**Background**

Owners of small flats with hard floors want them kept free of dust, crumbs and hair without paying for a mapping robot. We need a small round cordless robot that sweeps, vacuums and wipes as it wanders, sold as a low-price gift item. We plan 200,000 a year.

**Goals**

- Drive at 0.2 m/s or more, and get away from walls and furniture unaided.
- Sweep at least 20 mm beyond the body, along skirting boards.
- Draw air at about 5 m/s through the floor mouth.
- Hold at least 100 mL of dust, emptied without tools.
- Wipe a strip at least 140 mm wide with a washable cloth.
- Run 1.5 hours on a charge, at 3.7 V and 3 W in all.
- Recharge within 4 hours.
- Let the owner carry it in one hand, and change worn brushes with one screwdriver.

**Constraints**

- Body up to 300 mm across and 75 mm high, to pass between chair legs and under low furniture.
- Mass up to 700 g.
- Dry indoor hard floors, with hair, fluff and loose cables. A jam must not damage the robot or overheat it.
- Charging from the 5 V adaptor we already stock, with a 3.5 × 1.35 mm barrel plug.
- Safety to IEC 60335-2-2, and the battery to IEC 62133.
- Works cost up to 8 US dollars, packed.
- We are a small-appliance maker with a press shop, moulding, turning and electronics assembly. Regional suppliers offer die casting, sintering, wire and tube work, rubber, textiles, cold heading, machining, motors and batteries.

## Design

**1. What the floor and the battery allow**

At the 700 g limit the robot weighs 6.9 N. With the driven wheels 79 mm ahead of centre, the rear wheels 59.5 mm behind it and the mass near the middle, the drive carries 6.9 × 59.5 / 138.5 = 3.0 N. The handle carries 7 N. The motors share 3 W.

**2. Getting off a wall without sensing it**

Two separately driven wheels with a bumper switch would steer well. But two 1.2 W drive motors and a 1.6 W blower take 4.0 W, over the 3 W limit, and the extra gearing and logic work against the 8 dollars. I use one drive motor and a turret that swivels endlessly round an upright centre shaft. A crown gear on that shaft turns the turret's axle.

On open floor, tyre grip holds the turret and the wheels roll. When the body is blocked, shaft torque swings the turret until its wheels find a free way. A push P needs P × 9 × 16/12 = 12P mN m on the shaft. The turret's thrust ring, 5.6 mm in mean radius, holds back about 0.2 × 3 × 5.6 = 3.4 mN m of that. With tyres 13 mm either side of the swivel, one of them carries P/2 + (12P − 3.4)/26. At a friction of 0.5 it slips at 0.75 N, so the turret breaks away at P = 0.92 N and 11 mN m.

**3. One shaft for wheels and brushes**

- A 130-size motor gives 0.75 mN m at 8,000 rpm. A single-start worm and 40-tooth wheel, at an assumed 45% efficiency, make that 13.5 mN m at 200 rpm, and 63 mN m stalled. The turret's 11 lies within the rated torque. With both brushes held until their belts slip, at about 7 mN m each, the shaft needs 11 + 2 × 7 × 4.5/7.5 = 19.4: over the rating for a moment, but well under stall.
- Crown gear and pinion (16:12) turn the 18 mm tyres at 267 rpm: 0.25 m/s.
- Two equal gears on top of the gearbox turn opposite ways. A round belt runs from each to a side brush, at 200 × 4.5/7.5 = 120 rpm. Geared brushes would need a chain 66 to 77 mm long and a separate clutch; a belt slips when hair holds the brush.
- The shafts are 2 mm steel in greased moulded bores. Loads are a few newtons, so ball bearings would add cost for nothing.

**4. Dust into a 57 mm mouth**

The brush axes lie 102 mm from centre and the bristles reach 56, so they pass the 129 mm rim by 29. Between the two brush circles lies a strip of 2 × (76.5 − 56) = 41 mm, which the mouth covers. The bin's snout ends 3 mm above the floor and continues inside as a riser. Its passage is about 320 mm², so an estimated 2 L/s gives 6 m/s.

A moulded TPE scraper behind the mouth stops 0.8 mm above the floor. If it touched, it would take weight off the tyres.

**5. Bin and blower under 75 mm**

The blower's inlet ends 48 mm above the floor. The bin needs 50 mm of height at its deepest, and with that above the blower it would pass the height limit. So the bin is deep ahead of the blower and shallow over it. Dirty air rises through the filter ahead of a partition, turns under the bin's cover, and drops through a window in the filter sheet to the blower inlet. It passes the filter once. Dirty-side room is about 110 mL.

The 55 mm impeller has a rim speed of 23 m/s. It moves air rather than making high suction. A spoked guard keeps fingers out of the inlet.

**6. Ninety minutes from one cell**

The need is 3 × 1.5 = 4.5 Wh. A protected 18650 cell of 1,200 mAh holds 4.44 Wh, just too little. One of 1,500 mAh has the same size, holds 1.5 × 3.7 = 5.55 Wh and weighs about 44 g, so I use that. Three AA nickel cells hold more but weigh about twice as much. The cell has a thermistor, and a 0.5 A charger works only from 0 to 45 °C.

A supervisor on the board starts the motors in turn and stops both on a jam, on a low cell, or when the adaptor is plugged in.

**7. Leads that must not meet belts**

Slotted forks in the base pinch the 1.2 mm motor leads in 1.15 mm slots. Each pair has a 75 mm service loop, enough to plug in with the top shell held 50 mm up. The cell has a three-way plug that the motors' headers don't accept.

**8. Service from outside**

Each brush hub sits on a square stem, held by one screw from below. A cross-shaped post in the top shell ends 0.6 mm above the pulley and backs it while the screw is driven. The lid unclips by finger. The handle's flatted pivots pass their necks only when it lies flat, so it can't come out while carrying.

**Making it at 200,000 a year**

- *Shells, covers, bin, gearbox and blower parts:* injection-moulded ABS. Main walls are 1.2 to 1.8 mm, with draft and mostly straight pulls. Windows beside snap lips avoid slides.
- *Gears:* six per robot is 1.2 million a year, so cost rules out hobbing. They are moulded, acetal always against PA6, so no mesh runs like on like.
- *Turret carrier, pulleys and rear wheels:* moulded acetal, which slides well on steel and ABS.
- *Headed shafts:* cold-headed C10C steel, with a 3.6 mm collar as the gear's stop and knurls for the presses.
- *Tyres:* pressed natural rubber, stretched over a square so they can't spin on the hub.
- *Brush hubs:* moulded PP, drilled with six blind holes, then tufted.
- *Filter sheet, hook pads and cloth:* die cut.
- *Bought:* motors, cell, belts, bristle, switch, socket, lamp, connectors, rear wheel pins, washer, screws.

**Assembly**

1. Fit scraper, retainer and rear wheels to the base.
2. Build the drive unit: plate, centre shaft with worm wheel, motor with worm, case, strap, belt gears; then carrier, crown gear, axle and cap from below.
3. Screw it down, drop in the pulleys, stretch on the belts.
4. Build and fit the blower; stand the grille in its notch.
5. Fit handle, button and board to the top shell, plug in three leads, close with six screws from below.
6. From below, add cell, cover, pads, cloth and brushes.
7. Drop in the bin with its filter; shut the lid.

**Check against the brief**

The model that follows still lacks the changes named below, among them wider-reaching brushes, a riser flap and floor sensors. All hold up its release, the sensors for safety.

- *Size:* met, 258 mm across and 67.5 mm high at the raised button.
- *Mass:* about 0.6 kg estimated; to be weighed.
- *Speed:* met at 3.7 V, 0.25 m/s. About 0.21 near the 3.2 V cut-off is too close to 0.2 to call, and must be measured.
- *Escaping obstacles:* torque suffices; to be tested on several floors.
- *Brush reach:* 29 mm at the front quarters, but missed alongside a wall. Straight out to the side the bristles reach 76.5 + 56 = 132.5 mm, only 3.5 past the rim. Brushes set further out, with longer bristles, must bring that to 129 + 20 = 149 mm and still leave no wider strip between their circles than the 57 mm mouth covers; whether they then fit beside cell bay and turret is open.
- *Air speed:* 6 m/s estimated; to be tested.
- *Dust:* missed at rest. The room is about 110 mL, but only some 43 mL lies below the riser's lip, and dust above it can fall back when the blower stops. A light flap on the riser's lip must fall shut at that moment; whether the air still lifts it under 100 mL of dust has to be tested. Emptying needs no tools.
- *Wiping:* width met, 156 mm. Washing is not: the model still sews the cloth to its glued-on pads, and a loop backing must replace the stitches. The cloth trails under its own weight, so it dusts rather than scrubs.
- *Power:* not shown yet. At rated load the motors take 2.8 W, which leaves 0.2 for board and lamp; the real loads have to be measured.
- *Run time:* met by calculation, 5.55 / 3 = 1.85 h at full rating and 1.98 h at 2.8 W; to be tested. The 1,200 mAh cell would narrowly miss it at full rating, with 4.44 / 3 = 1.48 h.
- *Recharge:* 1.5 / 0.5 = 3 h, plus the taper; to be tested. The socket fits the stocked adaptor's plug; whether that adaptor gives 0.5 A has to be confirmed.
- *Carrying and brush change:* met, by the folding handle, whose pivots bend at about 4 MPa under 3.5 N each (ABS takes some 40), and one screw per brush.
- *Jams and both standards:* to be tested. With the drive stalled, the motors draw 1.3 + 0.43 = 1.73 A, but only about 1.5 near 3.2 V. That barely passes the supervisor's 1.4 A trip, so each motor needs its own.
- *Cost:* not costed; parts, work, packing and floor sensors must be priced against the 8 dollars. One drive motor, no room sensors, moulded gears and plain bearings serve it.
- *Stairs:* nothing detects them, so the robot can fall on someone below. Floor sensors round the base's rim must stop the drive at an edge; their places and cost have to be worked out.
- *Open weak spots:* The snout and scraper hang low, so rug edges and loose cables can catch them; a ramp ahead of the snout must prevent that. Pushing the robot by hand works against the worm and can load the crown gear and pinion harder than a stalled motor. Their tooth stress has to be worked out, and a slip clutch added if it is too high.

design.py (build123d, millimetres) builds the pieces and their assembly, and ends with product, the parts list, where each made piece names the folder of its shop programs. Part 1 of 3:

FILE: design.py
"""Round sweep, suction and mop robot with a bump-and-go drive. +y is forward, +x is the button side."""

from functools import cache
from math import acos, atan2, cos, degrees, pi, radians, sin, sqrt, tan

from build123d import *


# Mouldings and screws
WALL, THIN, RIB = 1.8, 1.4, 1.1
DRAFT, CORE_DRAFT = 1.0, 0.6
PLAY = 0.2
SHAFT_D = 2.0
SEAT_D, SHOULDER_D, SHOULDER_T = 2.5, 3.6, 0.8  # the seat in the middle of a shaft, and the collar that its gear stops on
GRIP, END_WALL, VENT_D = 0.08, 0.9, 1.2  # press on the knurls; the vented floor that a shaft's end stops on
MOTOR_FLAT, MOTOR_PRESS = 1.5, 0.02  # D-cut motor shafts; their knurls bite 0.1 more, and hold the hubs endwise
RUN_D = SHAFT_D + PLAY
SCREW_D, SCREW_L, PILOT_D, CLEAR_D, BOSS_D = 2.2, 6.5, 1.7, 2.4, 4.4
LONG_SCREW_L = 8.0
SHELL_SCREW_D, SHELL_SCREW_L = 2.6, 10.0

# Body: heights above the floor, radii from the centre
BODY_R = 129.0
BELLY_Z, SEAM_Z, SHOULDER_Z, DECK_Z, PANEL_Z = 8.0, 33.0, 61.0, 65.0, 67.0
FLOOR_Z, CEILING_Z = BELLY_Z + WALL, DECK_Z - WALL
BILGE_R, BILGE_FILLET = 127.2, 13.0
SHOULDER_R, DECK_R, FLANK_BULGE = 121.5, 112.6, (127.0, 47.0)
SHOULDER_BLEND, DECK_BLEND, PANEL_BLEND = 2.0, 4.0, 1.5
RIM_WALL, LIP_H, LIP_PLAY, SKIRT_T = 2.3, 1.2, 0.35, 1.0
SHELL_BOSS_R, SHELL_BOSS_ANGLES = 117.0, range(0, 360, 60)
SHELL_SCREW_Z = 29.5
RIM_RIB_ANGLES = [a for a in range(15, 360, 15) if a % 60 and a != 90 and not 240 < a < 300]

# Raised panel, lid and handle
PANEL_R, PANEL_SLOPE = 105.3, 42.0
FRONT_LOBE, REAR_LOBE = (15.0, 42.0), (19.5, -32.0)  # radius, bearing
WAIST_FRONT, WAIST_REAR = -62.5, 62.5  # where the waist leaves each lobe: bearings from its centre
NOTCH_IN, NOTCH_OUT_X = (24.8, -91.7), 29.2
LID_R, SEAT_R, SEAT_CHAMFER_R, SEAT_Z = 70.2, 70.6, 73.8, 59.5
LID_RECESS, LID_RECESS_Y = (58.0, 11.0), 39.3
LID_GRID, LID_CLIP_ANGLES = 30.0, (90, 225, 315)
LID_CLIP_W, LID_CLIP_T, LID_BARB, LID_CATCH_Z = 7.0, 1.15, 0.55, 53.6
HANDLE_X, HANDLE_END_Y, HANDLE_TOP_Y, HANDLE_BEND_R = 65.6, 49.5, 95.3, 36.0  # centre line
HANDLE_W, HANDLE_T, HANDLE_GAP = 11.0, 5.0, 0.5
PIVOT_Y, PIVOT_Z, PIVOT_D, NOTCH_END_X = 52.0, PANEL_Z - HANDLE_T / 2, 3.0, 57.1
PIVOT_ROOT_D, PIVOT_FLATS, PIVOT_STEP_X, PIVOT_BARB, HANDLE_SOLID = 4.0, 2.0, 58.5, 0.3, 22.0
POCKET_Z = 55.4
HANDLE_SCOOP, LID_SCOOP, BIN_SCOOP = (94.0, 12.0, 7.0), (-67.0, 14.4, 7.0), (5.0, 15.0, 9.0)  # y, radius, depth

# Controls and board
BUTTON_AT, BUTTON_D, BUTTON_Z, BUTTON_H, BUTTON_TRAVEL = (99.0, 3.3), 17.0, 67.5, 7.0, 2.0
SOCKET_AT, SOCKET_HOLE_D, SOCKET_W = (100.0, 23.7), 6.0, 8.0
LAMP_AT, LAMP_HOLE_D = (85.6, 22.4), 3.6
BOARD_AT, BOARD_SIZE, BOARD_T, BOARD_TOP_Z = (94.5, 13.0), (29.0, 53.0), 1.6, 49.0
BOARD_HOLES = [(x, y) for x in (-10.5, 10.5) for y in (-22.5, 22.5)]
HEADERS, CELL_HEADER = {"blower": (-10.0, -10.7), "drive": (-10.0, -2.0)}, (0.0, 21.5)  # on the board's underside
MOTOR_SOCKET, CELL_SOCKET = (4.5, 5.9, 6.0, 2.0), (5.75, 9.9, 7.0, 2.8)  # JST PH 2 ways and XH 3 ways: width, length, height, and the plug above it
SWITCH_W, SWITCH_H, PLUNGER = 8.5, 8.5, (3.0, 2.0, 5.5)

# Exhaust grille
GRILLE_W, GRILLE_Z0, GRILLE_Z1, GRILLE_CORNER = 95.0, 23.0, 57.5, 6.0
GRILLE_TOP_W, GRILLE_FOOT_W = 87.0, 93.5
GRILLE_COLUMNS, GRILLE_ROWS, GRILLE_PITCH, GRILLE_FAN, GRILLE_TOP_ROW = 12, 7, (6.8, 4.35), 0.1, 53.2
GRILLE_ARM, GRILLE_SLOT, GRILLE_FLANGE = 2.7, 1.4, 2.0
BULKHEAD_Y, VENT_SIZE, VENT_PITCH, VENT_Y = -112.0, (8.0, 9.5), 13.0, -118.5

# Dust well, bin and floor slot
WELL_HALF_W, WELL_FRONT_Y, WELL_REAR_Y, WELL_STEP_Y, SHELF_Z = 39.5, 54.5, -63.0, 5.2, 48.0
WELL_GATE_Y, WELL_GATE_W, GATE_RELIEF = WELL_STEP_Y - 0.2, 8.0, 0.6  # the top shell's gate under the well's wall, and the base's pocket for its stub
BIN_GAP, BIN_WALL, BIN_Z0, BIN_RAISED_Z, BIN_TOP_Z = 0.4, 1.6, 11.0, 19.0, 60.8
FILTER_Z, FILTER_T, FRAME_H, FRAME_PITCH, PARTITION_Y, RISER_Z, FILTER_RIM = 54.0, 0.5, 3.8, 23.0, -13.0, 34.0, 3.5
SLOT_W, SLOT_REAR_Y, SLOT_END_Y, SLOT_FRONT_Y, SNOUT_Z = 60.0, 40.4, 46.8, 50.4, 3.0
SCRAPER_L, SCRAPER_T, SCRAPER_Y = 73.0, 1.5, 35.5
SCRAPER_GAP = 0.8  # the blade skims the floor, and leaves the weight on the tyres
RETAINER_Y, RETAINER_Z, RETAINER_PITCH = 28.9, 15.0, 32.0
PAD_AT, PAD_SIZE, PAD_T, PAD_SEAT = (63.6, 15.5), (25.0, 31.0), 1.5, 0.5
CLOTH_W, CLOTH_T, CLOTH_FRONT_Y = 156.0, 2.0, 30.0
CLOTH_FLAT, CLOTH_TAIL, CLOTH_BEND, CLOTH_BEND_R, CLOTH_SLOPE = 30.0, 22.0, 25.0, 16.0, 4.2

# Cell bay
BAY_X, BAY_SIZE, BAY_TOP_Z, COVER_SIZE, COVER_T, COVER_EAR_Y = 94.5, (27.0, 75.0), 30.4, (30.0, 78.0), 1.5, -44.0
CELL_D, CELL_L, CELL_X, CELL_Y = 18.6, 69.0, 98.2, 1.0  # a protected 18650 pack with leads
CELL_ROOM = (19.4, 70.6)  # takes the largest such pack, 19 x 70
LEAD_HOLE_AT, LEAD_HOLE, CELL_PLUG = (84.5, 30.5), (6.4, 10.6), (4.0, 12.0, 8.2)
TONGUE_W = 10.0  # holds the front of the cover

# Rear wheels and brushes
REAR_X, REAR_Y, REAR_D, REAR_W, REAR_HUB_W, REAR_PIN_L = 69.0, -59.5, 24.0, 9.0, 11.4, 20.0
REAR_FLOAT = 1.3  # end play in the pocket, with room for the gate's stub on the hub
REAR_LIP_X, REAR_NECK = 7.8, 1.7  # from the wheel's middle; between the lips that hold its pin
BRUSH_X, BRUSH_Y, BRUSH_REACH, TUFTS, TUFT_PHASE = 76.5, 67.5, 56.0, 6, 39.0
DRUM_D, DRUM_Z, SLEEVE_Z, STEM_D, STEM_SQUARE = 46.0, 19.0, 36.0, 6.2, 4.0
HUB_D, HUB_Z0, HUB_Z1, STEM_END_Z = 35.0, 2.0, 9.5, 9.0
TUFT_D, TUFT_HOLE_D, TUFT_R, TUFT_Z, TUFT_SLOPE, TUFT_ROOT = 3.52, 3.5, 17.5, 5.3, 12.0, 7.2
SPOKE_W = 5.8
TUFT_TIP_Z = 0.6  # the lowest strands lie on the floor
BELT_D, BELT_Z, PULLEY_D, PULLEY_PITCH_R, TAKEOFF_PITCH_R = 1.2, 38.7, 21.0, 7.5, 4.5
PULLEY_TOP, KEEPER_W, KEEPER_GAP = BELT_Z + 2.5, 7.0, 0.6

# Forks that grip the motor leads, from the board outward: x, y and the bearing of the slot
WIRE_FORKS = {"blower": [(64.0, 2.3, 180), (45.0, -33.0, 180)], "drive": [(64.0, 11.0, 180), (47.0, 45.0, 90), (47.0, 86.0, 90), (34.0, 103.0, 180)]}
FORK_Z, FORK_DEPTH, FORK_SLOT = 26.0, 6.0, 1.15  # the slot pinches the leads' insulation

# Drive unit, about the turret's axis
TURRET_Y, COLLAR_D, COLLAR_Z0, PLATE_Z = 79.0, 38.0, 6.8, 20.0
PLATE_TOP, CASE_TOP = PLATE_Z + 1.5, 34.0
GEARBOX_MOUNTS = [(-17.5, -13.0), (17.5, -13.0), (17.0, 14.0), (-10.0, 34.0)]
MODULE, BACKLASH = 0.5, 0.08
WHEEL_TEETH, WORM_PITCH_R, WORM_ENDS = 40, 2.5, (-5.0, 4.0)  # single-start worm and its wheel
CROWN_TEETH, PINION_TEETH, TAKEOFF_TEETH = 16, 12, 24
CROWN_MODULE, PINION_SHIFT, PINION_X, PINION_W = 0.7, 0.3, 4.9, 2.7
CROWN_TOOTH = [(5.3, 1.15, 0.3), (5.8, 1.7, 0.5), (7.0, 2.15, 0.2)]  # radius, thickness at root and tip
CROWN_DEPTH, CROWN_T, CROWN_HUB = 1.3, 1.4, 1.7
WORM_OFFSET, IDLER_X = MODULE * WHEEL_TEETH / 2 + WORM_PITCH_R, -MODULE * TAKEOFF_TEETH
MOTOR_SLANT, MOTOR_FACE, MOTOR_SIZE, MOTOR_SHAFT_L = 35.0, 12.3, (20.0, 15.0, 25.0), 15.0
WORM_Z = PLATE_TOP + MOTOR_SIZE[1] / 2
STRAP_Z, STRAP_BOSSES = PLATE_TOP + MOTOR_SIZE[1], [(-WORM_OFFSET + side * 14.3, 13.8) for side in (-1, 1)]
STRAP_GAP, NOSE_D, CRUSH, CRUSH_RIBS = 0.2, 6.0, 0.04, (4.0, 18.0)  # the strap's screws close the gap; the ribs lie so far behind the motor's face
TYRE_D, TYRE_W, TYRE_X = 18.0, 4.6, 10.7
AXLE_Z, AXLE_L = TYRE_D / 2, 2 * (TYRE_X + TYRE_W - END_WALL)
HUB_FACE_D, HUB_SQUARE, HUB_FLANGE_T, TYRE_STRETCH = 7.0, 4.6, 0.9, 0.5
CARRIER_SIZE, CARRIER_Z0, CARRIER_Z1, CAP_D, CAP_Z = (19.2, 25.0), 6.4, 18.2, 35.0, 2.7
CAP_SCREWS = [(-6.3, 9.5), (6.3, -9.5)]
TAKEOFF_Z0, TAKEOFF_Z1 = CASE_TOP + PLAY, 40.5
CROWN_Z = AXLE_Z + (RUN_D - SHAFT_D) / 2 + CROWN_MODULE * (PINION_TEETH / 2 + 1) + PLAY  # the mesh is set for the axle at the top of its notches, under the robot's weight
SHAFT_Z0, SHAFT_Z1, WHEEL_Z0, WHEEL_Z1 = 11.6, TAKEOFF_Z1 - END_WALL, PLATE_TOP + 3.1 + SHOULDER_T, CASE_TOP - 2.6

# Blower, about the impeller's axis
FAN_Y, FAN_POSTS = -33.0, [(-34.0, 23.0), (27.5, 25.5), (13.0, -33.0), (-32.0, -45.0)]
TONGUE_R, SCROLL_R1, SCROLL_R2, DUCT_TURN, DUCT_END_Y, DUCT_RIGHT_X = 31.5, 33.0, 39.0, 108.0, -80.0, 23.0
TONGUE_NOSE = 1.4
GUARD_SPOKES, GUARD_RINGS, GUARD_SWIRL, GUARD_T = 7, (7.5, 20.0), 75.0, 1.3
VOLUTE_Z0, VOLUTE_SPLIT, VOLUTE_Z1, INLET_D, AIR_HOLE_D = 24.0, 37.0, 43.0, 30.0, 33.0
FAN_MOTOR_D, FAN_MOTOR_L, FAN_MOTOR_Z, FAN_SHAFT_L, FAN_SCREW_X = 24.4, 18.0, 29.5, 10.5, 8.0
IMPELLER_D, IMPELLER_Z, IMPELLER_HUB_H = 55.0, 33.2, 6.2
BLADES, BLADE_T, BLADE_R, BLADE_ARC = 9, 1.4, 17.0, (92.0, 12.0)

ADD, CUT, KEEP = Mode.ADD, Mode.SUBTRACT, Mode.INTERSECT
ON_FLOOR = (Align.CENTER, Align.CENTER, Align.MIN)
ORIGIN = [(0, 0)]
SLANT = Rot(0, 0, -MOTOR_SLANT)


# ---------------------------------------------------------------- sketches and features

def polar(r, angle, centre=(0, 0)):
    return centre[0] + r * cos(radians(angle)), centre[1] + r * sin(radians(angle))


def both(x, y):
    return [(-x, y), (x, y)]


def shifted(points, x, y):
    return [(px + x, py + y) for px, py in points]


def discs(d, at=ORIGIN):
    with BuildSketch() as s:
        with Locations(*at):
            Circle(d / 2)
    return s.sketch


def rects(w, h, at=ORIGIN, r=0):
    with BuildSketch() as s:
        with Locations(*at):
            RectangleRounded(w, h, r) if r else Rectangle(w, h)
    return s.sketch


def span(x0, x1, y0, y1, r=0):
    return rects(x1 - x0, y1 - y0, [((x0 + x1) / 2, (y0 + y1) / 2)], r)


def outline(*points):
    """A closed outline. (x, y) is a corner, (x, y, r) a rounded one, [x, y] a point that an arc passes between its neighbours."""
    with BuildSketch() as s:
        with BuildLine():
            corners = [k for k, p in enumerate(points) if isinstance(p, tuple)]
            for a, b in zip(corners, corners[1:] + corners[:1]):
                via = points[(a + 1) % len(points)]
                ThreePointArc(points[a][:2], tuple(via), points[b][:2]) if isinstance(via, list) else Line(points[a][:2], points[b][:2])
        make_face()
        for x, y, r in [p for p in points if len(p) == 3]:
            fillet(s.vertices().sort_by_distance((x, y, 0))[0], r)
    return s.sketch


def grown(sketch, by):
    with BuildSketch() as s:
        add(sketch)
        offset(amount=by, kind=Kind.INTERSECTION)
    return s.sketch


def around(sketch, angles):
    return Sketch([f for a in angles for f in (Rot(0, 0, a) * sketch).faces()])


def prism(sketch, z0, z1, mode=ADD, draft=DRAFT, plane=Plane.XY):
    """Extrudes a sketch from z0 to z1; it narrows by the draft on the way."""
    solids = []
    for face in sketch.faces():
        solid = Solid.extrude(face, (0, 0, z1 - z0))
        if draft:
            sides = [f for f in solid.faces() if abs(f.normal_at().Z) < 0.5]
            solid = solid.draft(sides, Plane.XY if z1 > z0 else -Plane.XY, draft)
        solids.append(plane.location * Pos(0, 0, z0) * solid)
    add(solids, mode=mode)


def pins(at, d, z0, z1, mode=ADD, draft=0.0):
    """Round bosses or holes, d across at z0, narrowing by the draft toward z1."""
    h = abs(z1 - z0)
    with Locations(*[Pos(x, y, z0) * Rot(0 if z1 > z0 else 180, 0, 0) for x, y in at]):
        if draft:
            Cone(d / 2, d / 2 - h * tan(radians(draft)), h, align=ON_FLOOR, mode=mode)
        else:
            Cylinder(d / 2, h, align=ON_FLOOR, mode=mode)


def spin(profile, at=ORIGIN, mode=ADD):
    """Revolves a (radius, height) outline about upright axes."""
    solid = Solid.revolve(Plane.XZ * profile.face(), 360, Axis.Z)
    add([Pos(x, y) * solid for x, y in at], mode=mode)


def pilots(at, z0, z1, d=PILOT_D):
    """Cored holes for thread-forming screws, with a lead-in."""
    way, mouth = 1 if z1 > z0 else -1, d / 2 + 0.03
    spin(outline((0, z0), (mouth + 0.25, z0), (mouth, z0 + 0.3 * way), (mouth - abs(z1 - z0) * tan(radians(CORE_DRAFT)), z1), (0, z1)), at, CUT)


def bore(d, z0, z1, lead=0.25):
    """A bore on the axis, with a lead-in at both ends."""
    spin(outline((0, z0), (d / 2 + lead, z0), (d / 2, z0 + lead), (d / 2, z1 - lead), (d / 2 + lead, z1), (0, z1)), mode=CUT)


def stopped_bore(z0, z1, lead=0.25):
    """A press bore for a shaft's end, which enters at z0 and stops on a vented floor at z1."""
    way, r = 1 if z1 > z0 else -1, (SHAFT_D - GRIP) / 2
    spin(outline((0, z0), (r + lead, z0), (r, z0 + way * lead), (r, z1), (VENT_D / 2, z1), (VENT_D / 2, z1 + way * END_WALL), (0, z1 + way * END_WALL)), mode=CUT)


def d_section(tight=0.0):
    """A D-cut motor shaft's section, or the hole that is that much tighter."""
    return discs(SHAFT_D - tight) & span(-SHAFT_D, MOTOR_FLAT - SHAFT_D / 2, -SHAFT_D, SHAFT_D)


def d_bore(z0, z1):
    """A bore for a D-cut motor shaft that enters at z0."""
    prism(d_section(MOTOR_PRESS), z0, z1, CUT, 0)
    prism(grown(d_section(), 0.16), z0, z0 + 0.2, CUT, 45)


def fins(profile, places, t=RIB):
    """Upright ribs with a (radius, height) outline, t thick at the foot, narrowing by the draft on both sides toward the top."""
    box = profile.bounding_box()
    with BuildPart() as rib:
        prism(span(box.min.X - 2, box.max.X + 2, -t / 2, t / 2), box.min.Y, box.max.Y, draft=CORE_DRAFT)
        prism(profile, -t, t, KEEP, 0, Plane.XZ)
    add([place * rib.part for place in places])


def dimple(x, y, z, radius, depth, grow=0.0):
    """The ball that leaves a finger scoop of that radius and depth in a face at z."""
    r = (radius**2 + depth**2) / (2 * depth)
    return Pos(x, y, z - depth + r) * Rot(90, 0, 90) * Solid.make_sphere(r + grow)


def slab(x0, x1, y0, y1, z0, z1):
    return Solid.make_box(x1 - x0, y1 - y0, z1 - z0, Plane((x0, y0, z0)))


def gear(teeth, module=MODULE, shift=0.0):
    """Involute teeth, 20 degrees, with a tooth on +x. Shifted teeth keep the plain tip circle."""
    r = module * teeth / 2
    base, tip, root = r * cos(radians(20)), r + module, r - (1.25 - shift) * module
    thick = module * (pi / 2 + 2 * shift * tan(radians(20))) - BACKLASH
    involute = lambda radius: degrees(tan(acos(base / radius)) - acos(base / radius))
    half = lambda radius: degrees(thick / (2 * r)) + involute(r) - involute(max(radius, base))
    points = []
    for a in (360 * k / teeth for k in range(teeth)):
        flank = [polar(root, a - half(root)), list(polar(r, a - half(r))), polar(tip, a - half(tip))]
        back = [polar(tip, a + half(tip)), list(polar(r, a + half(r))), polar(root, a + half(root))]
        if base > root + 0.2:
            flank.insert(1, polar(base, a - half(base)))
            back.insert(2, polar(base, a + half(base)))
        points += flank + back
    return outline(*points)


# ---------------------------------------------------------------- outlines that several pieces share

def dish_profile(inset=0.0, rim=0.0):
    """The base's section, inset from its outside; rim is the inset at the seam."""
    return outline((0, BELLY_Z + inset), (BILGE_R - inset, BELLY_Z + inset, BILGE_FILLET - inset), (BODY_R - rim, SEAM_Z), (0, SEAM_Z))


def dome_profile(inset=0.0, rim=0.0):
    """The top shell's section up to the deck, inset from its outside."""
    shoulder, deck = (SHOULDER_R - inset * 0.8, SHOULDER_Z - inset * 0.75), (DECK_R - inset * 0.2, DECK_Z - inset)
    creases = (shoulder, deck) if inset else ((*shoulder, SHOULDER_BLEND), (*deck, DECK_BLEND))
    return outline((0, SEAM_Z), (BODY_R - rim, SEAM_Z), [FLANK_BULGE[0] - inset * 1.08, FLANK_BULGE[1]], *creases, (0, DECK_Z - inset))


@cache
def hull(inset=0.0, rim=0.0):
    with BuildPart() as p:
        spin(dish_profile(inset, rim) + dome_profile(inset, rim))
    return p.part


def panel_outline():
    """The raised panel's top edge: a disc with a waist between two pairs of lobes, and a notch at the rear."""
    (rf, af), (rr, ar) = FRONT_LOBE, REAR_LOBE
    front, rear = polar(PANEL_R - rf, af), polar(PANEL_R - rr, ar)
    notch = (NOTCH_OUT_X, -sqrt(PANEL_R**2 - NOTCH_OUT_X**2))
    right = [polar(PANEL_R, af), list(polar(rf, 0, front)), polar(rf, WAIST_FRONT, front), polar(rr, WAIST_REAR, rear), list(polar(rr, 10, rear)), polar(PANEL_R, ar),
             list(polar(PANEL_R, -55)), (*notch, 1.0), NOTCH_IN]
    return outline([0, PANEL_R], *right, *[type(p)((-p[0], *p[1:])) for p in reversed(right)])


def arch(width):
    """The handle's plan: a three-centred arch with round ends."""
    a, b, r = HANDLE_X - HANDLE_BEND_R, HANDLE_TOP_Y - HANDLE_END_Y, HANDLE_BEND_R
    crown = (a * a + b * b - r * r) / (2 * (b - r))
    turn, h = degrees(acos(a / (crown - r))), width / 2
    bend = lambda side, angle: polar(r + side * h, angle, (a, HANDLE_END_Y))
    right = [bend(1, turn), list(bend(1, turn / 2)), bend(1, 0), [HANDLE_X, HANDLE_END_Y - h], bend(-1, 0), list(bend(-1, turn / 2)), bend(-1, turn)]
    return outline([0, HANDLE_TOP_Y + h], *right, [0, HANDLE_TOP_Y - h], *[type(p)((-p[0], p[1])) for p in reversed(right)])


def grille_outline(grow=0.0):
    """The grille seen from behind: widest at the seam, so that both notches have draft."""
    r = GRILLE_CORNER + grow
    right = [(GRILLE_FOOT_W / 2 + grow, GRILLE_Z0 - grow, r), (GRILLE_W / 2 + grow, SEAM_Z), (GRILLE_TOP_W / 2 + grow, GRILLE_Z1 + grow, r)]
    return outline(*right, *[(-q[0], *q[1:]) for q in reversed(right)])


def well_outline(grow, z=SEAT_Z):
    """The dust well's plan at height z, grown outward."""
    g = grow + (z - SEAT_Z) * tan(radians(DRAFT))
    w, front, rear = WELL_HALF_W + g, 140 + g, 75 + g
    yf, yr = WELL_FRONT_Y - 140 + sqrt(front**2 - w**2), WELL_REAR_Y + 75 - sqrt(rear**2 - w**2)
    return outline((w, yr, 10 + g), (w, yf, 11 + g), [0, WELL_FRONT_Y + g], (-w, yf, 11 + g), (-w, yr, 10 + g), [0, WELL_REAR_Y - g])


def well_body(grow, top, bottom, shelf):
    """Deep in front, shallow over the blower: the shape of well and bin."""
    with BuildPart() as p:
        prism(well_outline(grow, top), top, bottom)
        prism(span(-60, 60, -80, WELL_STEP_Y - grow + (shelf - bottom + 1) * tan(radians(DRAFT))), bottom - 1, shelf, CUT)
    return p.part


def slot_outline(grow=0.0):
    x, r = SLOT_W / 2 + grow, 1.8 + grow
    return outline((-x, SLOT_REAR_Y - grow, r), (x, SLOT_REAR_Y - grow, r), (x, SLOT_END_Y + grow * 0.8, r), [0, SLOT_FRONT_Y + grow], (-x, SLOT_END_Y + grow * 0.8, r))


def cover_outline(grow=0.0):
    w, h = COVER_SIZE
    ear = 4.5 + grow
    return outline((-w / 2 - grow, -h / 2 - grow), (-ear, -h / 2 - grow), (-ear, COVER_EAR_Y), [0, COVER_EAR_Y - ear], (ear, COVER_EAR_Y), (ear, -h / 2 - grow),
                   (w / 2 + grow, -h / 2 - grow), (w / 2 + grow, h / 2 + grow), (-w / 2 - grow, h / 2 + grow))


def wheel_housing(grow):
    """The room of a rear wheel, about its axle's middle, grown outward."""
    r, w = REAR_D / 2 + 1.5 + grow, REAR_HUB_W + REAR_FLOAT + 2 * grow
    z0 = BELLY_Z - REAR_D / 2 + (0.5 if grow else -0.5)
    with BuildPart() as p:
        prism(outline((-r - 0.3, z0), (r + 0.3, z0), polar(r, 3), [0, r], polar(r, 177)), -w, w, draft=0, plane=Plane.YZ)
        prism(rects(w, 4 * r), z0, r + 1, KEEP)
        fillet([e for e in p.edges() if abs(e.center().X) > w / 4 and e.center().Z > z0 + 0.1], 0.8 + grow)
    return p.part


SHELL_BOSSES = [polar(SHELL_BOSS_R, a) for a in SHELL_BOSS_ANGLES]
BRUSHES, REAR_WHEELS = both(BRUSH_X, BRUSH_Y), both(REAR_X, REAR_Y)
RETAINER_SCREWS = [(k * RETAINER_PITCH, RETAINER_Y) for k in (-1, 0, 1)]
VENTS = [((k - 1.5) * VENT_PITCH, VENT_Y) for k in range(4)]
COVER_SCREW_Z, CELL_Z = BELLY_Z + COVER_T + 0.8, BELLY_Z + COVER_T + CELL_D / 2


# ---------------------------------------------------------------- body

@cache
def make_base():
    bay, ear, turret = [(BAY_X, 0)], [(BAY_X, COVER_EAR_Y)], [(0, TURRET_Y)]
    mounts, posts = shifted(GEARBOX_MOUNTS, 0, TURRET_Y), shifted(FAN_POSTS, 0, FAN_Y)
    root, post_z, axle_z = BELLY_Z + 1, VOLUTE_SPLIT - THIN, REAR_D / 2
    with BuildPart() as inside:
        # Rim ribs, shell bosses and their ties
        fins(outline((BODY_R - 15, root), (BODY_R, root), (BODY_R, SEAM_Z), (BODY_R - 4.5, SEAM_Z)), [Rot(0, 0, a) for a in RIM_RIB_ANGLES], 1.5)
        fins(span(SHELL_BOSS_R, BODY_R, root, SEAM_Z - 1), [Rot(0, 0, a) for a in SHELL_BOSS_ANGLES], 1.5)
        pins(SHELL_BOSSES, 8.6, root, SEAM_Z, draft=CORE_DRAFT)
        # Bulkhead behind the grille, with cheeks that hold its flange
        cheek = GRILLE_W / 2 + GRILLE_FLANGE + 0.3
        prism(span(-cheek - 0.5, cheek + 0.5, BULKHEAD_Y - 0.8, BULKHEAD_Y + 0.8), root, GRILLE_Z0, draft=CORE_DRAFT)
        prism(rects(1.7, 14, both(cheek + 0.85, BULKHEAD_Y - 6)), root, SEAM_Z, draft=CORE_DRAFT)
        prism(rects(1.4, 18, both(2.3 * VENT_PITCH, BULKHEAD_Y - 9)), root, GRILLE_Z0 - GRILLE_FLANGE - 0.3, draft=CORE_DRAFT)
        prism(rects(4.2, 2.6, both(cheek - 1.2, BULKHEAD_Y - 1.7)), root, SEAM_Z, draft=CORE_DRAFT)
        add(hull(WALL / 2, RIM_WALL / 2), mode=KEEP)
    with BuildPart() as p:
        spin(dish_profile())
        spin(dish_profile(WALL, RIM_WALL), mode=CUT)
        lip, lip_top = BODY_R - SKIRT_T - LIP_PLAY, SEAM_Z + LIP_H
        spin(outline((BODY_R - RIM_WALL, SEAM_Z), (lip, SEAM_Z), (lip - 0.03, lip_top - 0.4), (lip - 0.3, lip_top), (BODY_R - RIM_WALL + 0.03, lip_top)))
        add(inside.part.solids())
        prism(grille_outline(), 100, 140, CUT, 0, Plane.XZ)
        prism(span(-GRILLE_W / 2 - GRILLE_FLANGE - 0.4, GRILLE_W / 2 + GRILLE_FLANGE + 0.4, -140, -100), SEAM_Z, SEAM_Z + 2, CUT, 0)
        prism(rects(*VENT_SIZE, VENTS, 1), BELLY_Z - 1, GRILLE_Z0 - 2, CUT, CORE_DRAFT)
        # Shell screws go in from below; the top shell's posts nest in the bosses
        pins(SHELL_BOSSES, 5.9, BELLY_Z - 1, SHELL_SCREW_Z, CUT, CORE_DRAFT)
        pins(SHELL_BOSSES, 6.1, SEAM_Z, SHELL_SCREW_Z + WALL, CUT, 8)
        pins(SHELL_BOSSES, SHELL_SCREW_D + 0.3, SHELL_SCREW_Z, SEAM_Z, CUT)
        # Brush drums and sleeves
        pins(BRUSHES, DRUM_D + 2 * WALL, root, DRUM_Z, draft=2)
        pins(BRUSHES, STEM_D + 3.4, DRUM_Z, SLEEVE_Z, draft=CORE_DRAFT)
        pins(BRUSHES, DRUM_D, BELLY_Z, DRUM_Z - WALL, CUT, 2)
        pins(BRUSHES, STEM_D + 0.25, SLEEVE_Z, DRUM_Z - WALL - 1, CUT, CORE_DRAFT)
        pins(BRUSHES, STEM_D + 1.0, SLEEVE_Z, SLEEVE_Z - 0.5, CUT, 45)
        # Turret collar and the drive unit's posts
        pins(turret, COLLAR_D + 3.4, root, PLATE_Z, draft=DRAFT)
        pins(turret, COLLAR_D + 3.4, root, COLLAR_Z0, draft=5)
        pins(mounts, BOSS_D + 0.3, root + 0.3, PLATE_Z, draft=DRAFT)
        pins(turret, COLLAR_D + 0.3, COLLAR_Z0, PLATE_Z, CUT, DRAFT)
        pilots(mounts, PLATE_Z, PLATE_Z - 7)
        pins(both(22.4, TURRET_Y), BOSS_D + 0.6, root, FLOOR_Z + 4, draft=DRAFT)
        pins(both(22.4, TURRET_Y), 2.0, BELLY_Z, FLOOR_Z + 2.5, CUT)
        # Floor slot, scraper frame and the rib round the dust well
        prism(slot_outline(1.3), root, RETAINER_Z - 1)
        prism(slot_outline(), BELLY_Z, RETAINER_Z, CUT, CORE_DRAFT)
        prism(span(-SCRAPER_L / 2 - 1.6, SCRAPER_L / 2 + 1.6, 21.8, SCRAPER_Y + 2.3, 1.5), root, RETAINER_Z - 1)
        prism(span(-SCRAPER_L / 2 - 0.3, SCRAPER_L / 2 + 0.3, 23.1, SCRAPER_Y + 1.05), RETAINER_Z, FLOOR_Z, CUT)
        prism(rects(SCRAPER_L + 0.2, SCRAPER_T + 0.2, [(0, SCRAPER_Y)]), BELLY_Z, FLOOR_Z, CUT, 0)
        pins(RETAINER_SCREWS, BOSS_D + 0.2, root, RETAINER_Z, draft=DRAFT)
        pilots(RETAINER_SCREWS, RETAINER_Z, FLOOR_Z - 0.5)
        mouth = lambda g: well_outline(g, FLOOR_Z) & span(-60, 60, WELL_STEP_Y + 0.5 - g, 70)
        prism(mouth(WALL + 1.4) - mouth(WALL + 0.4), root, FLOOR_Z + 1.2, draft=0)
        prism(rects(WELL_GATE_W + 2, 2.4, [(0, WELL_GATE_Y)]), FLOOR_Z, FLOOR_Z - GATE_RELIEF, CUT)
        # Finned blower posts, and forks that keep the leads off the belts
        pins(posts, BOSS_D + 0.2, root, post_z, draft=CORE_DRAFT)
        fins(outline((0, root), (4.6, root), (2.2, post_z - 4), (0, post_z - 4)), [Pos(x, y) * Rot(0, 0, a) for x, y in posts for a in (0, 90, 180, 270)], 1.5)
        pilots(posts, post_z, post_z - 9)
        forks = lambda w, h: Sketch([Pos(x, y) * Rot(0, 0, a) * rects(w, h).face() for run in WIRE_FORKS.values() for x, y, a in run])
        prism(forks(1.8, 6.4), root, FORK_Z, draft=CORE_DRAFT)
        prism(forks(4, FORK_SLOT), FORK_Z, FORK_Z - FORK_DEPTH, CUT, CORE_DRAFT)
        prism(forks(4, FORK_SLOT + 1), FORK_Z, FORK_Z - 0.6, CUT, 45)
        # Rear wheel pockets. The pins bear in open cross slots and snap past lips at their ends; windows above form the lips
        add([Pos(x, y, axle_z) * wheel_housing(THIN) for x, y in REAR_WHEELS])
        prism(rects(REAR_PIN_L + 3.4, SHAFT_D + 3, REAR_WHEELS), root, axle_z + 2.5)
        add([Pos(x, y, axle_z) * wheel_housing(0) for x, y in REAR_WHEELS], mode=CUT)
        r, neck, end = SHAFT_D / 2, REAR_NECK / 2, REAR_PIN_L / 2 + 0.2
        slot = lambda *side: Pos(REAR_Y, 0) * (discs(SHAFT_D, [(0, axle_z)]) + outline(*side, *[(-y, z) for y, z in reversed(side)]))
        for x, y in REAR_WHEELS:
            prism(slot((r + 0.3, BELLY_Z), (r, axle_z)), x - REAR_LIP_X, x + REAR_LIP_X, CUT, 0, Plane.YZ)
            prism(slot((r + 0.3, BELLY_Z), (neck, axle_z - r), (neck, axle_z)), x - end, x + end, CUT, 0, Plane.YZ)
            prism(rects(end - REAR_LIP_X, SHAFT_D, shifted(both((end + REAR_LIP_X) / 2, y), x, 0)), axle_z, axle_z + 3, CUT, 0)
        # Cell bay, with the cover's rebate, a lead hole and a window for the cover's tongue
        prism(Pos(BAY_X, 0) * cover_outline(1.6), root + 0.3, FLOOR_Z + 1.3, draft=0)
        prism(rects(BAY_SIZE[0] + 3.2, BAY_SIZE[1] + 3.2, bay, 1.5), root + 0.3, BAY_TOP_Z, draft=CORE_DRAFT)
        pins(ear, 9.6, root + 0.3, COVER_SCREW_Z + 2.7, draft=DRAFT)
        pins(ear, BOSS_D + 0.3, COVER_SCREW_Z, COVER_SCREW_Z + 8.6, draft=DRAFT)
        prism(rects(*BAY_SIZE, bay), BELLY_Z, BAY_TOP_Z - 1.6, CUT, CORE_DRAFT)
        prism(Pos(BAY_X, 0) * cover_outline(PLAY), BELLY_Z, BELLY_Z + COVER_T, CUT, 0)
        pins(ear, 7.4, BELLY_Z, COVER_SCREW_Z + 1.2, CUT)
        pilots(ear, COVER_SCREW_Z + 1.2, COVER_SCREW_Z + 7.3)
        prism(rects(1.3, 44, [(CELL_X - CELL_ROOM[0] / 2 - 0.65, -4)]), BAY_TOP_Z - 1, BELLY_Z + 4, draft=CORE_DRAFT)
        for side in (-1, 1):
            prism(span(CELL_X + 3.4, CELL_X + 4.7, *sorted((CELL_Y + side * CELL_ROOM[1] / 2, side * (BAY_SIZE[1] / 2 + 0.6)))), BAY_TOP_Z - 1, BELLY_Z + 8, draft=CORE_DRAFT)
        prism(rects(*LEAD_HOLE, [LEAD_HOLE_AT]), BAY_TOP_Z - 2, BAY_TOP_Z + 1, CUT, 0)
        prism(span(BAY_X - TONGUE_W / 2 - 0.3, BAY_X + TONGUE_W / 2 + 0.3, BAY_SIZE[1] / 2 - 1, COVER_SIZE[1] / 2 + PLAY), BELLY_Z, FLOOR_Z + 2.2, CUT, 0)
        prism(span(BAY_X - TONGUE_W / 2 - 0.3, BAY_X + TONGUE_W / 2 + 0.3, COVER_SIZE[1] / 2 + PLAY, COVER_SIZE[1] / 2 + 3), FLOOR_Z, FLOOR_Z + 2.2, CUT, 0)
        # Seats of the hook pads
        prism(rects(PAD_SIZE[0] + 3, PAD_SIZE[1] + 3, both(*PAD_AT), 1.5), root, FLOOR_Z + 0.4, draft=0)
        prism(rects(PAD_SIZE[0] + 0.6, PAD_SIZE[1] + 0.6, both(*PAD_AT)), BELLY_Z, BELLY_Z + PAD_SEAT, CUT, 0)
    return p.part


def handle_pockets(grow):
    """The D-shaped wells that the handle's tails swing into; their flat fronts are its stop."""
    h, front = HANDLE_W / 2 + HANDLE_GAP + grow, PIVOT_Y + HANDLE_T / 2 + grow
    pocket = outline((-h, HANDLE_END_Y), [0, HANDLE_END_Y - h], (h, HANDLE_END_Y), (h, front), (-h, front))
    return Sketch([Pos(x, 0) * pocket.face() for x in (-HANDLE_X, HANDLE_X)])

@cache
def make_top_shell():
    run = (PANEL_Z - DECK_Z) * tan(radians(PANEL_SLOPE))
    root, groove_z, post_z = CEILING_Z + 0.8, PANEL_Z - HANDLE_T, SHELL_SCREW_Z + WALL
    board_posts = shifted(BOARD_HOLES, *BOARD_AT)
    scoops = lambda g: [dimple(0, HANDLE_SCOOP[0], PANEL_Z, *HANDLE_SCOOP[1:], g) & slab(-20, 20, 70, HANDLE_SCOOP[0] - 1 + g, 50, PANEL_Z + (-1 if g else 1)),
                        dimple(0, LID_SCOOP[0], PANEL_Z, *LID_SCOOP[1:], g) & slab(-20, 20, -90, -60, 50, PANEL_Z + (-1 if g else 1)),
                        *[dimple(x, y, SEAT_Z, *BIN_SCOOP[1:], g) & slab(-70, 70, -20, 30, 40, SEAT_Z + (-1 if g else 1)) for x, y in both(WELL_HALF_W + 2.5, BIN_SCOOP[0])]]
    with BuildPart() as inside:
        # Screw posts and their ties, cheeks and ribs behind the grille
        pins(SHELL_BOSSES, 5.8, DECK_Z, post_z, draft=0.5)
        tie = rects(BODY_R - SHELL_BOSS_R, 1.5, [((BODY_R + SHELL_BOSS_R) / 2, 0)])
        prism(around(tie, SHELL_BOSS_ANGLES), DECK_Z - 1, SEAM_Z + 3, draft=0.5)
        prism(rects(1.7, 14, both(GRILLE_W / 2 + GRILLE_FLANGE + 1.15, BULKHEAD_Y - 6)), DECK_Z - 1, SEAM_Z + 2, draft=CORE_DRAFT)
        add(hull(WALL / 2, RIM_WALL / 2) + slab(-125, 125, -110, 110, post_z - 1, SEAM_Z + 1), mode=KEEP)
    with BuildPart() as panel:
        prism(grown(panel_outline(), run), DECK_Z, PANEL_Z, draft=PANEL_SLOPE)
        fillet(panel.faces().sort_by(Axis.Z)[-1].edges(), PANEL_BLEND)
    with BuildPart() as p:
        spin(dome_profile())
        add(panel.part)
        spin(dome_profile(WALL, RIM_WALL), mode=CUT)
        prism(grown(panel_outline(), run - 0.8), CEILING_Z, PANEL_Z - WALL, CUT, PANEL_SLOPE)
        spin(outline((BODY_R - 3, SEAM_Z), (BODY_R - SKIRT_T, SEAM_Z), (BODY_R - SKIRT_T - 0.04, SEAM_Z + LIP_H + PLAY), (BODY_R - 3, SEAM_Z + LIP_H + PLAY)), mode=CUT)
        spin(outline((BODY_R - 0.25, SEAM_Z), (BODY_R + 1, SEAM_Z), (BODY_R + 1, SEAM_Z + 1.25)), mode=CUT)
        add(inside.part.solids())
        pilots(SHELL_BOSSES, post_z, post_z + 12, 0.8 * SHELL_SCREW_D)
        prism(grille_outline(), 100, 140, CUT, 0, Plane.XZ)
        prism(around(span(DECK_R + 3.6, DECK_R + 6.3, -0.6, 0.6), (259, 270, 281)), SHOULDER_Z + 0.7, GRILLE_Z1 - 2.5)
        # Backing of lid seat, handle groove, scoops and dust well
        spin(outline((0, SEAT_Z - WALL), (SEAT_R + WALL - 0.2, SEAT_Z - WALL), (SEAT_R + WALL, CEILING_Z), (SEAT_CHAMFER_R + 1.5, PANEL_Z - 1.3), (0, PANEL_Z - 1.3)))
        prism(arch(HANDLE_W + 2 * HANDLE_GAP + 3), PANEL_Z - 1.2, groove_z - 1.6)
        prism(handle_pockets(1.7), PANEL_Z - 1.1, POCKET_Z - 1.6)
        prism(rects(6, PIVOT_ROOT_D + 3.4, both(PIVOT_STEP_X, PIVOT_Y)), PANEL_Z - 1, PIVOT_Z - 3.7)
        add(scoops(WALL))
        add(well_body(WALL, SEAT_Z - 0.5, FLOOR_Z, SHELF_Z - WALL))
        # The hollows themselves
        spin(outline((0, SEAT_Z), (SEAT_R - 0.1, SEAT_Z), (SEAT_R, DECK_Z), (SEAT_CHAMFER_R, PANEL_Z), (0, PANEL_Z)), mode=CUT)
        prism(arch(HANDLE_W + 2 * HANDLE_GAP), PANEL_Z, groove_z, CUT)
        prism(handle_pockets(0.1), PANEL_Z, POCKET_Z, CUT, CORE_DRAFT)
        add(scoops(0), mode=CUT)
        add(well_body(0, SEAT_Z + 0.5, FLOOR_Z - 1, SHELF_Z), mode=CUT)
        pins([(0, FAN_Y)], AIR_HOLE_D, SHELF_Z - 3, SHELF_Z + 1, CUT)
        # Slots for the lid's clips, each with a lip that the barb catches under
        prism(around(span(SEAT_R - 3, SEAT_R, -LID_CLIP_W / 2 - 0.5, LID_CLIP_W / 2 + 0.5), LID_CLIP_ANGLES), SEAT_Z - 3, DECK_Z - 1, CUT, 0)
        prism(around(span(SEAT_R, SEAT_R + THIN, -LID_CLIP_W / 2, LID_CLIP_W / 2), LID_CLIP_ANGLES), SEAT_Z - WALL, LID_CATCH_Z)
        # Keyhole seats: the pivots' flats pass the necks only while the handle lies flat. Windows below form the necks' lips
        r, neck, back = (PIVOT_D + PLAY) / 2, (PIVOT_FLATS + PLAY) / 2, NOTCH_END_X - PIVOT_BARB - PLAY
        throat = lambda h, lead: Pos(PIVOT_Y, 0) * outline((-h, PIVOT_Z), (h, PIVOT_Z), (h, PANEL_Z - 0.5), (h + lead, PANEL_Z), (-h - lead, PANEL_Z), (-h, PANEL_Z - 0.5))
        for side in (-1, 1):
            prism(discs(2 * r, [(PIVOT_Y, PIVOT_Z)]), side * back, side * (HANDLE_X - 4), CUT, 0, Plane.YZ)
            prism(throat((PIVOT_ROOT_D + PLAY) / 2, 0.1) + discs(PIVOT_ROOT_D + PLAY, [(PIVOT_Y, PIVOT_Z)]), side * PIVOT_STEP_X, side * (HANDLE_X - 4), CUT, 0, Plane.YZ)
            prism(throat(neck, 0.6), side * NOTCH_END_X, side * PIVOT_STEP_X, CUT, 0, Plane.YZ)
        prism(rects(PIVOT_STEP_X - back, 2 * r, both((PIVOT_STEP_X + back) / 2, PIVOT_Y)), PIVOT_Z, POCKET_Z - 2, CUT, -CORE_DRAFT)
        # Keepers back the pulleys while a brush is screwed on, and keep them in their sleeves while it is off
        prism(rects(KEEPER_W, 1.5, BRUSHES) + rects(1.5, KEEPER_W, BRUSHES), PANEL_Z - WALL + 0.4, PULLEY_TOP + KEEPER_GAP, draft=CORE_DRAFT)
        # Button guide, socket pocket, lamp tube and board posts
        pins([BUTTON_AT], BUTTON_D + 3.4, root, BUTTON_Z - BUTTON_H - BUTTON_TRAVEL, draft=DRAFT)
        prism(rects(SOCKET_W + 3, SOCKET_W + 3, [SOCKET_AT]), root, CEILING_Z - 2.5, draft=0)
        pins([LAMP_AT], LAMP_HOLE_D + 2.4, root, CEILING_Z - 2.8)
        pins(board_posts, BOSS_D + 0.3, root, BOARD_TOP_Z, draft=CORE_DRAFT)
        pilots(board_posts, BOARD_TOP_Z, BOARD_TOP_Z + 10)
        pins([BUTTON_AT], BUTTON_D + 0.6, BUTTON_Z - BUTTON_H - BUTTON_TRAVEL, DECK_Z, CUT, CORE_DRAFT)
        prism(rects(2.6, BUTTON_D + 5, [BUTTON_AT]), BUTTON_Z - BUTTON_H - BUTTON_TRAVEL, BUTTON_Z - BUTTON_H + 1.7, CUT)
        prism(rects(SOCKET_W + 0.6, SOCKET_W + 0.6, [SOCKET_AT]), CEILING_Z - 2.5, CEILING_Z, CUT, 0)
        for at, d in ((SOCKET_AT, SOCKET_HOLE_D), (LAMP_AT, LAMP_HOLE_D)):
            spin(outline((0, CEILING_Z - 3), (d / 2, CEILING_Z - 3), (d / 2, DECK_Z - 0.5), (d / 2 + 0.5, DECK_Z), (0, DECK_Z)), [at], CUT)
    return p.part


@cache
def make_lid():
    under, rib_z, catch_z = DECK_Z - WALL, DECK_Z - WALL - 1, LID_CATCH_Z - 0.05
    out, tip = LID_R + 0.15, SEAT_R + LID_BARB
    leg, ramp, root = out - LID_CLIP_T, SEAT_R - out, under + 0.3
    with BuildPart() as clip:
        # The barb slopes both ways, so that a finger in the scoop frees the lid
        prism(outline((leg - 0.15, root), (out - 0.1, root), (out, catch_z + ramp), (tip, catch_z - LID_BARB), (tip, catch_z - LID_BARB - 0.3), (out, catch_z - 2.2), (leg + 0.05, catch_z - 2.2)),
              -LID_CLIP_W / 2, LID_CLIP_W / 2, draft=0, plane=Plane.XZ)
        prism(rects(2 * LID_R + 10, LID_CLIP_W), root, catch_z - 2.2, KEEP)
    with BuildPart() as p:
        spin(outline((0, under), (LID_R, under), (LID_R, DECK_Z, 0.5), (0, DECK_Z)))
        lines = (-LID_GRID, 0, LID_GRID)
        prism((rects(1, 2 * LID_R, [(k, 0) for k in lines]) + rects(2 * LID_R, 1, [(0, k) for k in lines])) & discs(2 * LID_R - 5), under, rib_z, draft=0)
        prism(rects(LID_RECESS[0] + 2.4, LID_RECESS[1] + 2.4, [(0, LID_RECESS_Y)], LID_RECESS[1] / 2 + 1.1), under, rib_z, draft=0)
        prism(rects(*LID_RECESS, [(0, LID_RECESS_Y)], LID_RECESS[1] / 2 - 0.1), DECK_Z, DECK_Z - 1, CUT, 15)
        fillet(p.faces().sort_by(Axis.Z)[-1].inner_wires()[0].edges(), 0.6)
        prism(around(rects(1.2, 6, [(LID_R - 2, 0)]), (45, 135, 195, 245, 295, 345)), under, SEAT_Z)
        add([Rot(0, 0, a) * clip.part for a in LID_CLIP_ANGLES])
    return p.part


@cache
def make_handle():
    """Origin on the pivot axis."""
    h, at = HANDLE_T / 2, Pos(0, -PIVOT_Y)
    with BuildPart() as p:
        prism(at * arch(HANDLE_W), -h, h, draft=0)
        fillet(p.faces().sort_by(Axis.Z)[-1].edges(), 0.9)
        # Cored out from below on both sides of a rib, but solid where the stop bends it
        prism(at * ((arch(HANDLE_W - 3.8) - arch(THIN)) & span(-80, 80, PIVOT_Y + HANDLE_SOLID, 110)), -h, h - 3, CUT, 0)
        # The arch springs apart as the pivots' bevelled ends pass the ends of their notches
        end, shoulder, r = NOTCH_END_X - PIVOT_BARB, PIVOT_STEP_X + PLAY, PIVOT_D / 2
        for side in (-1, 1):
            prism(discs(PIVOT_ROOT_D), side * (HANDLE_X - 4.5), side * shoulder, draft=0, plane=Plane.YZ)
            prism(discs(PIVOT_D) & rects(PIVOT_FLATS, PIVOT_D), side * shoulder, side * end, draft=0, plane=Plane.YZ)
            prism(outline((side * end, -r), (side * (end + 0.7), -r), (side * end, 0)), -r, r, CUT, 0, Plane.XZ)
    return p.part


@cache
def make_button():
    """Origin at the middle of its lower edge."""
    r, tip = BUTTON_D / 2, BOARD_TOP_Z + SWITCH_H + PLUNGER[2] - (BUTTON_Z - BUTTON_H)
    with BuildPart() as p:
        spin(outline((r - 1.3, 0), (r, 0), (r - 0.1, BUTTON_H, 0.7), (0, BUTTON_H), (0, BUTTON_H - 1.6), (r - 1.4, BUTTON_H - 1.6, 0.6)))
        prism(rects(2.1, 2.4, [(0, r + 0.4), (0, -r - 0.4)]), 0, 1.2, draft=0)
        prism(rects(PLUNGER[0] + 2.2, PLUNGER[1] + 2.2), BUTTON_H - 1, 0)
        prism(rects(PLUNGER[0] - 0.08, PLUNGER[1] - 0.08), 0, tip, CUT, 0)
        prism(rects(PLUNGER[0] - 0.8, PLUNGER[1] - 0.08), tip, BUTTON_H - 1.6, CUT)
        sign = (discs(7.6) - discs(6.2) - span(-5, 0, -1.6, 1.6)) + span(-4.6, 0.3, -0.35, 0.35)
        prism(sign, BUTTON_H, BUTTON_H - 0.25, CUT, 0)
    return p.part


@cache
def make_grille():
    dx, dz = GRILLE_PITCH
    tip, h = GRILLE_ARM - GRILLE_SLOT / 2, GRILLE_SLOT / 2
    arm = [(h * tan(radians(30)), -h), (tip, -h), [GRILLE_ARM, 0], (tip, h)]
    star = outline(*[type(q)(polar(q[1], a + 90, polar(q[0], a))) for a in (30, 150, 270) for q in arm])
    counts = [GRILLE_COLUMNS - row % 2 for row in range(GRILLE_ROWS)]
    holes = [((k - (n - 1) / 2) * (dx + GRILLE_FAN * row), GRILLE_TOP_ROW - row * dz) for row, n in enumerate(counts) for k in range(n)]
    with BuildPart() as flange:
        add(hull(WALL + 0.15, RIM_WALL + 0.15) - hull(WALL + 1.35, RIM_WALL + 1.35))
        prism(grille_outline(GRILLE_FLANGE) & span(-60, 60, 0, GRILLE_Z1 + 1) - grille_outline(-1.6), 100, 140, KEEP, 0, Plane.XZ)
    with BuildPart() as p:
        add(hull() - hull(WALL + 0.35, RIM_WALL + 0.35))
        prism(grille_outline(-PLAY), 100, 140, KEEP, 0, Plane.XZ)
        add(flange.part)
        prism(Sketch([Pos(x, z) * star.face() for x, z in holes]), 100, 140, CUT, 0, Plane.XZ)
    return p.part


@cache
def make_cell_cover():
    """Origin at the middle of its outer face."""
    ear, front, seat = [(0, COVER_EAR_Y)], COVER_SIZE[1] / 2, COVER_SCREW_Z - BELLY_Z
    with BuildPart() as p:
        prism(cover_outline(), 0, COVER_T, draft=0)
        pins(ear, 7.0, COVER_T, seat + 1.2)
        pins(ear, 4.6, 0, seat, CUT)
        pins(ear, CLEAR_D, 0, seat + 2, CUT)
        prism(outline((front - 1.3, 1), (front, 1), (front, WALL + 0.05), (front + 1.8, WALL + 0.05), (front + 1.8, WALL + 0.7), (front + 1, WALL + 1.2), (front - 1.3, WALL + 1.2)),
              -TONGUE_W / 2, TONGUE_W / 2, draft=0, plane=Plane.YZ)
    return p.part


# ---------------------------------------------------------------- dust path and mop

@cache
def make_bin():
    outer, inner = -BIN_GAP, -BIN_GAP - BIN_WALL
    with BuildPart() as room:
        add(well_body(inner, FILTER_Z, BIN_Z0 + THIN, SHELF_Z + THIN))
        prism(span(-50, 50, 19.6, 70), BIN_Z0, BIN_RAISED_Z + THIN, CUT)
        # The snout runs on as a riser of 320 mm2, in which 2 L/s keep 6 m/s until the dirt is over its lip; a partition parts dirty air from clean
        prism(slot_outline(-0.25), BIN_RAISED_Z, RISER_Z, CUT, CORE_DRAFT)
        prism(span(-50, 50, PARTITION_Y - 0.8, PARTITION_Y + 0.8), SHELF_Z, FILTER_Z, CUT)
    with BuildPart() as p:
        add(well_body(outer, BIN_TOP_Z, BIN_Z0, SHELF_Z))
        prism(span(-50, 50, 21.0, 70), BIN_Z0 - 1, BIN_RAISED_Z, CUT)
        prism(slot_outline(-0.25), BIN_RAISED_Z, SNOUT_Z, draft=CORE_DRAFT)
        add(room.part.solids(), mode=CUT)
        prism(well_outline(outer - 1.0, BIN_TOP_Z), BIN_TOP_Z, FILTER_Z, CUT)
        prism(slot_outline(-1.35), RISER_Z, SNOUT_Z, CUT, CORE_DRAFT)
        pins([(0, FAN_Y)], INLET_D, SHELF_Z, SHELF_Z + 2, CUT)
    return p.part


def filter_outline(grow=0.0):
    return well_outline(-BIN_GAP - 1.1 + grow, FILTER_Z)


def filter_window():
    """Behind the partition the sheet is only a rim, so that the air passes it once"""
    with BuildSketch() as s:
        add(filter_outline(-FILTER_RIM) & span(-50, 50, WELL_REAR_Y, PARTITION_Y - FILTER_RIM / 2))
        fillet(s.vertices().group_by(Axis.Y)[-1], 1.5)
    return s.sketch


@cache
def make_filter_sheet():
    with BuildPart() as p:
        prism(filter_outline() - filter_window(), 0, FILTER_T, draft=0)
    return p.part


@cache
def make_filter_frame():
    with BuildPart() as p:
        prism(filter_outline(), 0, FRAME_H)
        prism(filter_outline(-1.8), FRAME_H, 0, CUT)
        bars = rects(1.6, 140, both(14, 0)) + rects(90, 1.6, [(0, PARTITION_Y + FRAME_PITCH * k) for k in (-1, 0, 1, 2)])
        prism(bars & filter_outline(-1), 0, 1.8, draft=0)
    return p.part


@cache
def make_bin_cover():
    """Turns the filtered air down to the blower; origin in the plane of the bin's rim"""
    plug = -BIN_GAP - 1.05
    with BuildPart() as p:
        prism(well_outline(-BIN_GAP, BIN_TOP_Z), 0, 1.3, draft=0)
        prism(well_outline(plug, BIN_TOP_Z), 0, FILTER_Z + FILTER_T + FRAME_H - BIN_TOP_Z)
        prism(well_outline(plug - 1.1, BIN_TOP_Z), -3, 0, CUT, 0)
    return p.part


@cache
def make_scraper():
    """Origin on the floor, under the blade."""
    t, back = SCRAPER_T / 2, 23.6 - SCRAPER_Y
    with BuildPart() as p:
        prism(outline((-0.3, SCRAPER_GAP), (0.3, SCRAPER_GAP), (t, SCRAPER_GAP + 2), (t, FLOOR_Z + SCRAPER_T, 0.8), (back, FLOOR_Z + SCRAPER_T), (back, FLOOR_Z), (-t, FLOOR_Z), (-t, SCRAPER_GAP + 2)),
              -SCRAPER_L / 2, SCRAPER_L / 2, draft=0, plane=Plane.YZ)
        pins(shifted(RETAINER_SCREWS, 0, -SCRAPER_Y), BOSS_D + 0.4, FLOOR_Z, FLOOR_Z + 2, CUT)
    return p.part


@cache
def make_scraper_retainer():
    """Origin on its underside, at the middle screw. Its skirt squeezes the scraper's flange."""
    screws, foot = shifted(RETAINER_SCREWS, 0, -RETAINER_Y), FLOOR_Z + SCRAPER_T * 0.87 - RETAINER_Z
    with BuildPart() as p:
        prism(span(-SCRAPER_L / 2 + 0.2, SCRAPER_L / 2 - 0.2, -5, 6.8, 2), THIN, foot)
        prism(span(-SCRAPER_L / 2 + 1.4, SCRAPER_L / 2 - 1.4, -3.8, 5.6, 1), foot, 0, CUT)
        pins(screws, CLEAR_D, 0, THIN, CUT)
    return p.part


@cache
def make_hook_pad():
    with BuildPart() as p:
        prism(rects(*PAD_SIZE, r=0.8), 0, PAD_T, draft=0)
    return p.part


@cache
def make_mop_cloth():
    """Origin at the middle of its front edge, on its upper face. It hangs from the pads, and dusts the floor under its own weight."""
    r, a = CLOTH_BEND_R + CLOTH_T / 2, CLOTH_BEND
    down = (-CLOTH_FLAT, -CLOTH_T / 2 - r)
    foot = polar(CLOTH_SLOPE, 180 + a, polar(r, 90 + a, down))
    up = polar(r, 90 + a, foot)
    side = lambda h: [(0, -CLOTH_T / 2 + h), polar(r + h, 90, down), list(polar(r + h, 90 + a / 2, down)), polar(r + h, 90 + a, down),
                      polar(r - h, 270 + a, up), list(polar(r - h, 270 + a / 2, up)), polar(r - h, 270, up), (up[0] - CLOTH_TAIL, up[1] - r + h)]
    with BuildPart() as p:
        prism(outline(*side(CLOTH_T / 2), *reversed(side(-CLOTH_T / 2))), -CLOTH_W / 2, CLOTH_W / 2, draft=0, plane=Plane.YZ)
        fillet(p.edges().filter_by(Axis.Z).filter_by(lambda e: not up[0] - 1 < e.center().Y < -1), 6)
    return p.part


# ---------------------------------------------------------------- brushes and rear wheels

def tuft_place(k):
    """Where tuft k leaves its hub, pointing along +x and down to the floor."""
    return Rot(0, 0, 360 / TUFTS * k) * Pos(TUFT_R, 0, TUFT_Z) * Rot(0, TUFT_SLOPE, 0)


@cache
def make_brush_hub(drilled=True):
    r, neck, seat = HUB_D / 2, DRUM_Z - WALL - 0.4, STEM_END_Z - 1.5
    with BuildPart() as p:
        spin(outline((2.4, HUB_Z0), (10.5, HUB_Z0), (11, HUB_Z0 + 0.4), (12.5, HUB_Z0 + 0.4), (13, HUB_Z0), (r - 0.9, HUB_Z0, 1.0), (r, HUB_Z1), (r - 1.8, HUB_Z1), (r - 2.4, HUB_Z0 + 1.6),
                     (4.3, HUB_Z0 + 1.6), (4.1, neck), (0, neck), (0, seat), (2.3, seat)))
        # A solid block for each tuft's blind hole, tied to the neck by a rib
        spoke = span(TUFT_R - TUFT_ROOT - 2.4, r - 1.3, -SPOKE_W / 2, SPOKE_W / 2) + span(3.6, TUFT_R - TUFT_ROOT, -0.7, 0.7)
        prism(around(spoke, range(0, 360, 360 // TUFTS)), HUB_Z0 + 1, HUB_Z1)
        prism(rects(STEM_SQUARE + 2 * PLAY, STEM_SQUARE + 2 * PLAY, r=0.4), neck, STEM_END_Z, CUT, CORE_DRAFT)
        pins(ORIGIN, CLEAR_D, seat, STEM_END_Z, CUT)
        if drilled:
            hole = TUFT_HOLE_D / 2
            drill = Solid.revolve(outline((2, 0), (2, hole), (-TUFT_ROOT, hole), (-TUFT_ROOT - hole / tan(radians(59)), 0)).face(), 360, Axis.X)
            add([tuft_place(k) * drill for k in range(TUFTS)], mode=CUT)
    return p.part


@cache
def make_tuft():
    """Nylon bristles, folded round a wire staple, as the floor bends them up."""
    reach, pitch, strand_r, flatten = BRUSH_REACH - TUFT_R, 0.68, 0.3, 0.7
    tip = (Rot(0, -TUFT_SLOPE, 0) * Pos(reach, 0, TUFT_TIP_Z - TUFT_Z)).position
    roots = ORIGIN + [polar(pitch * r, a + turn + 10) for r, turn in ((1, 0), (2, 0), (sqrt(3), 30)) for a in range(0, 360, 60)]
    with BuildPart() as p:
        prism(discs(TUFT_D), -TUFT_ROOT, 0.5, draft=0, plane=Plane.YZ)
        add([Solid.make_cylinder(strand_r, tip.length - 0.3 * (k % 3), Plane((0, u, v), z_dir=tip + Vector(0, 2.6 * u, -flatten * v))) for k, (u, v) in enumerate(roots)])
    return p.part


def belt_groove(pitch_r, flange_r):
    """Corners of a belt groove's section, from below."""
    h = BELT_D / 2 + 0.03
    return [(flange_r, BELT_Z - h - 0.25), (pitch_r, BELT_Z - h), [pitch_r - BELT_D / 2, BELT_Z], (pitch_r, BELT_Z + h), (flange_r, BELT_Z + h + 0.25)]
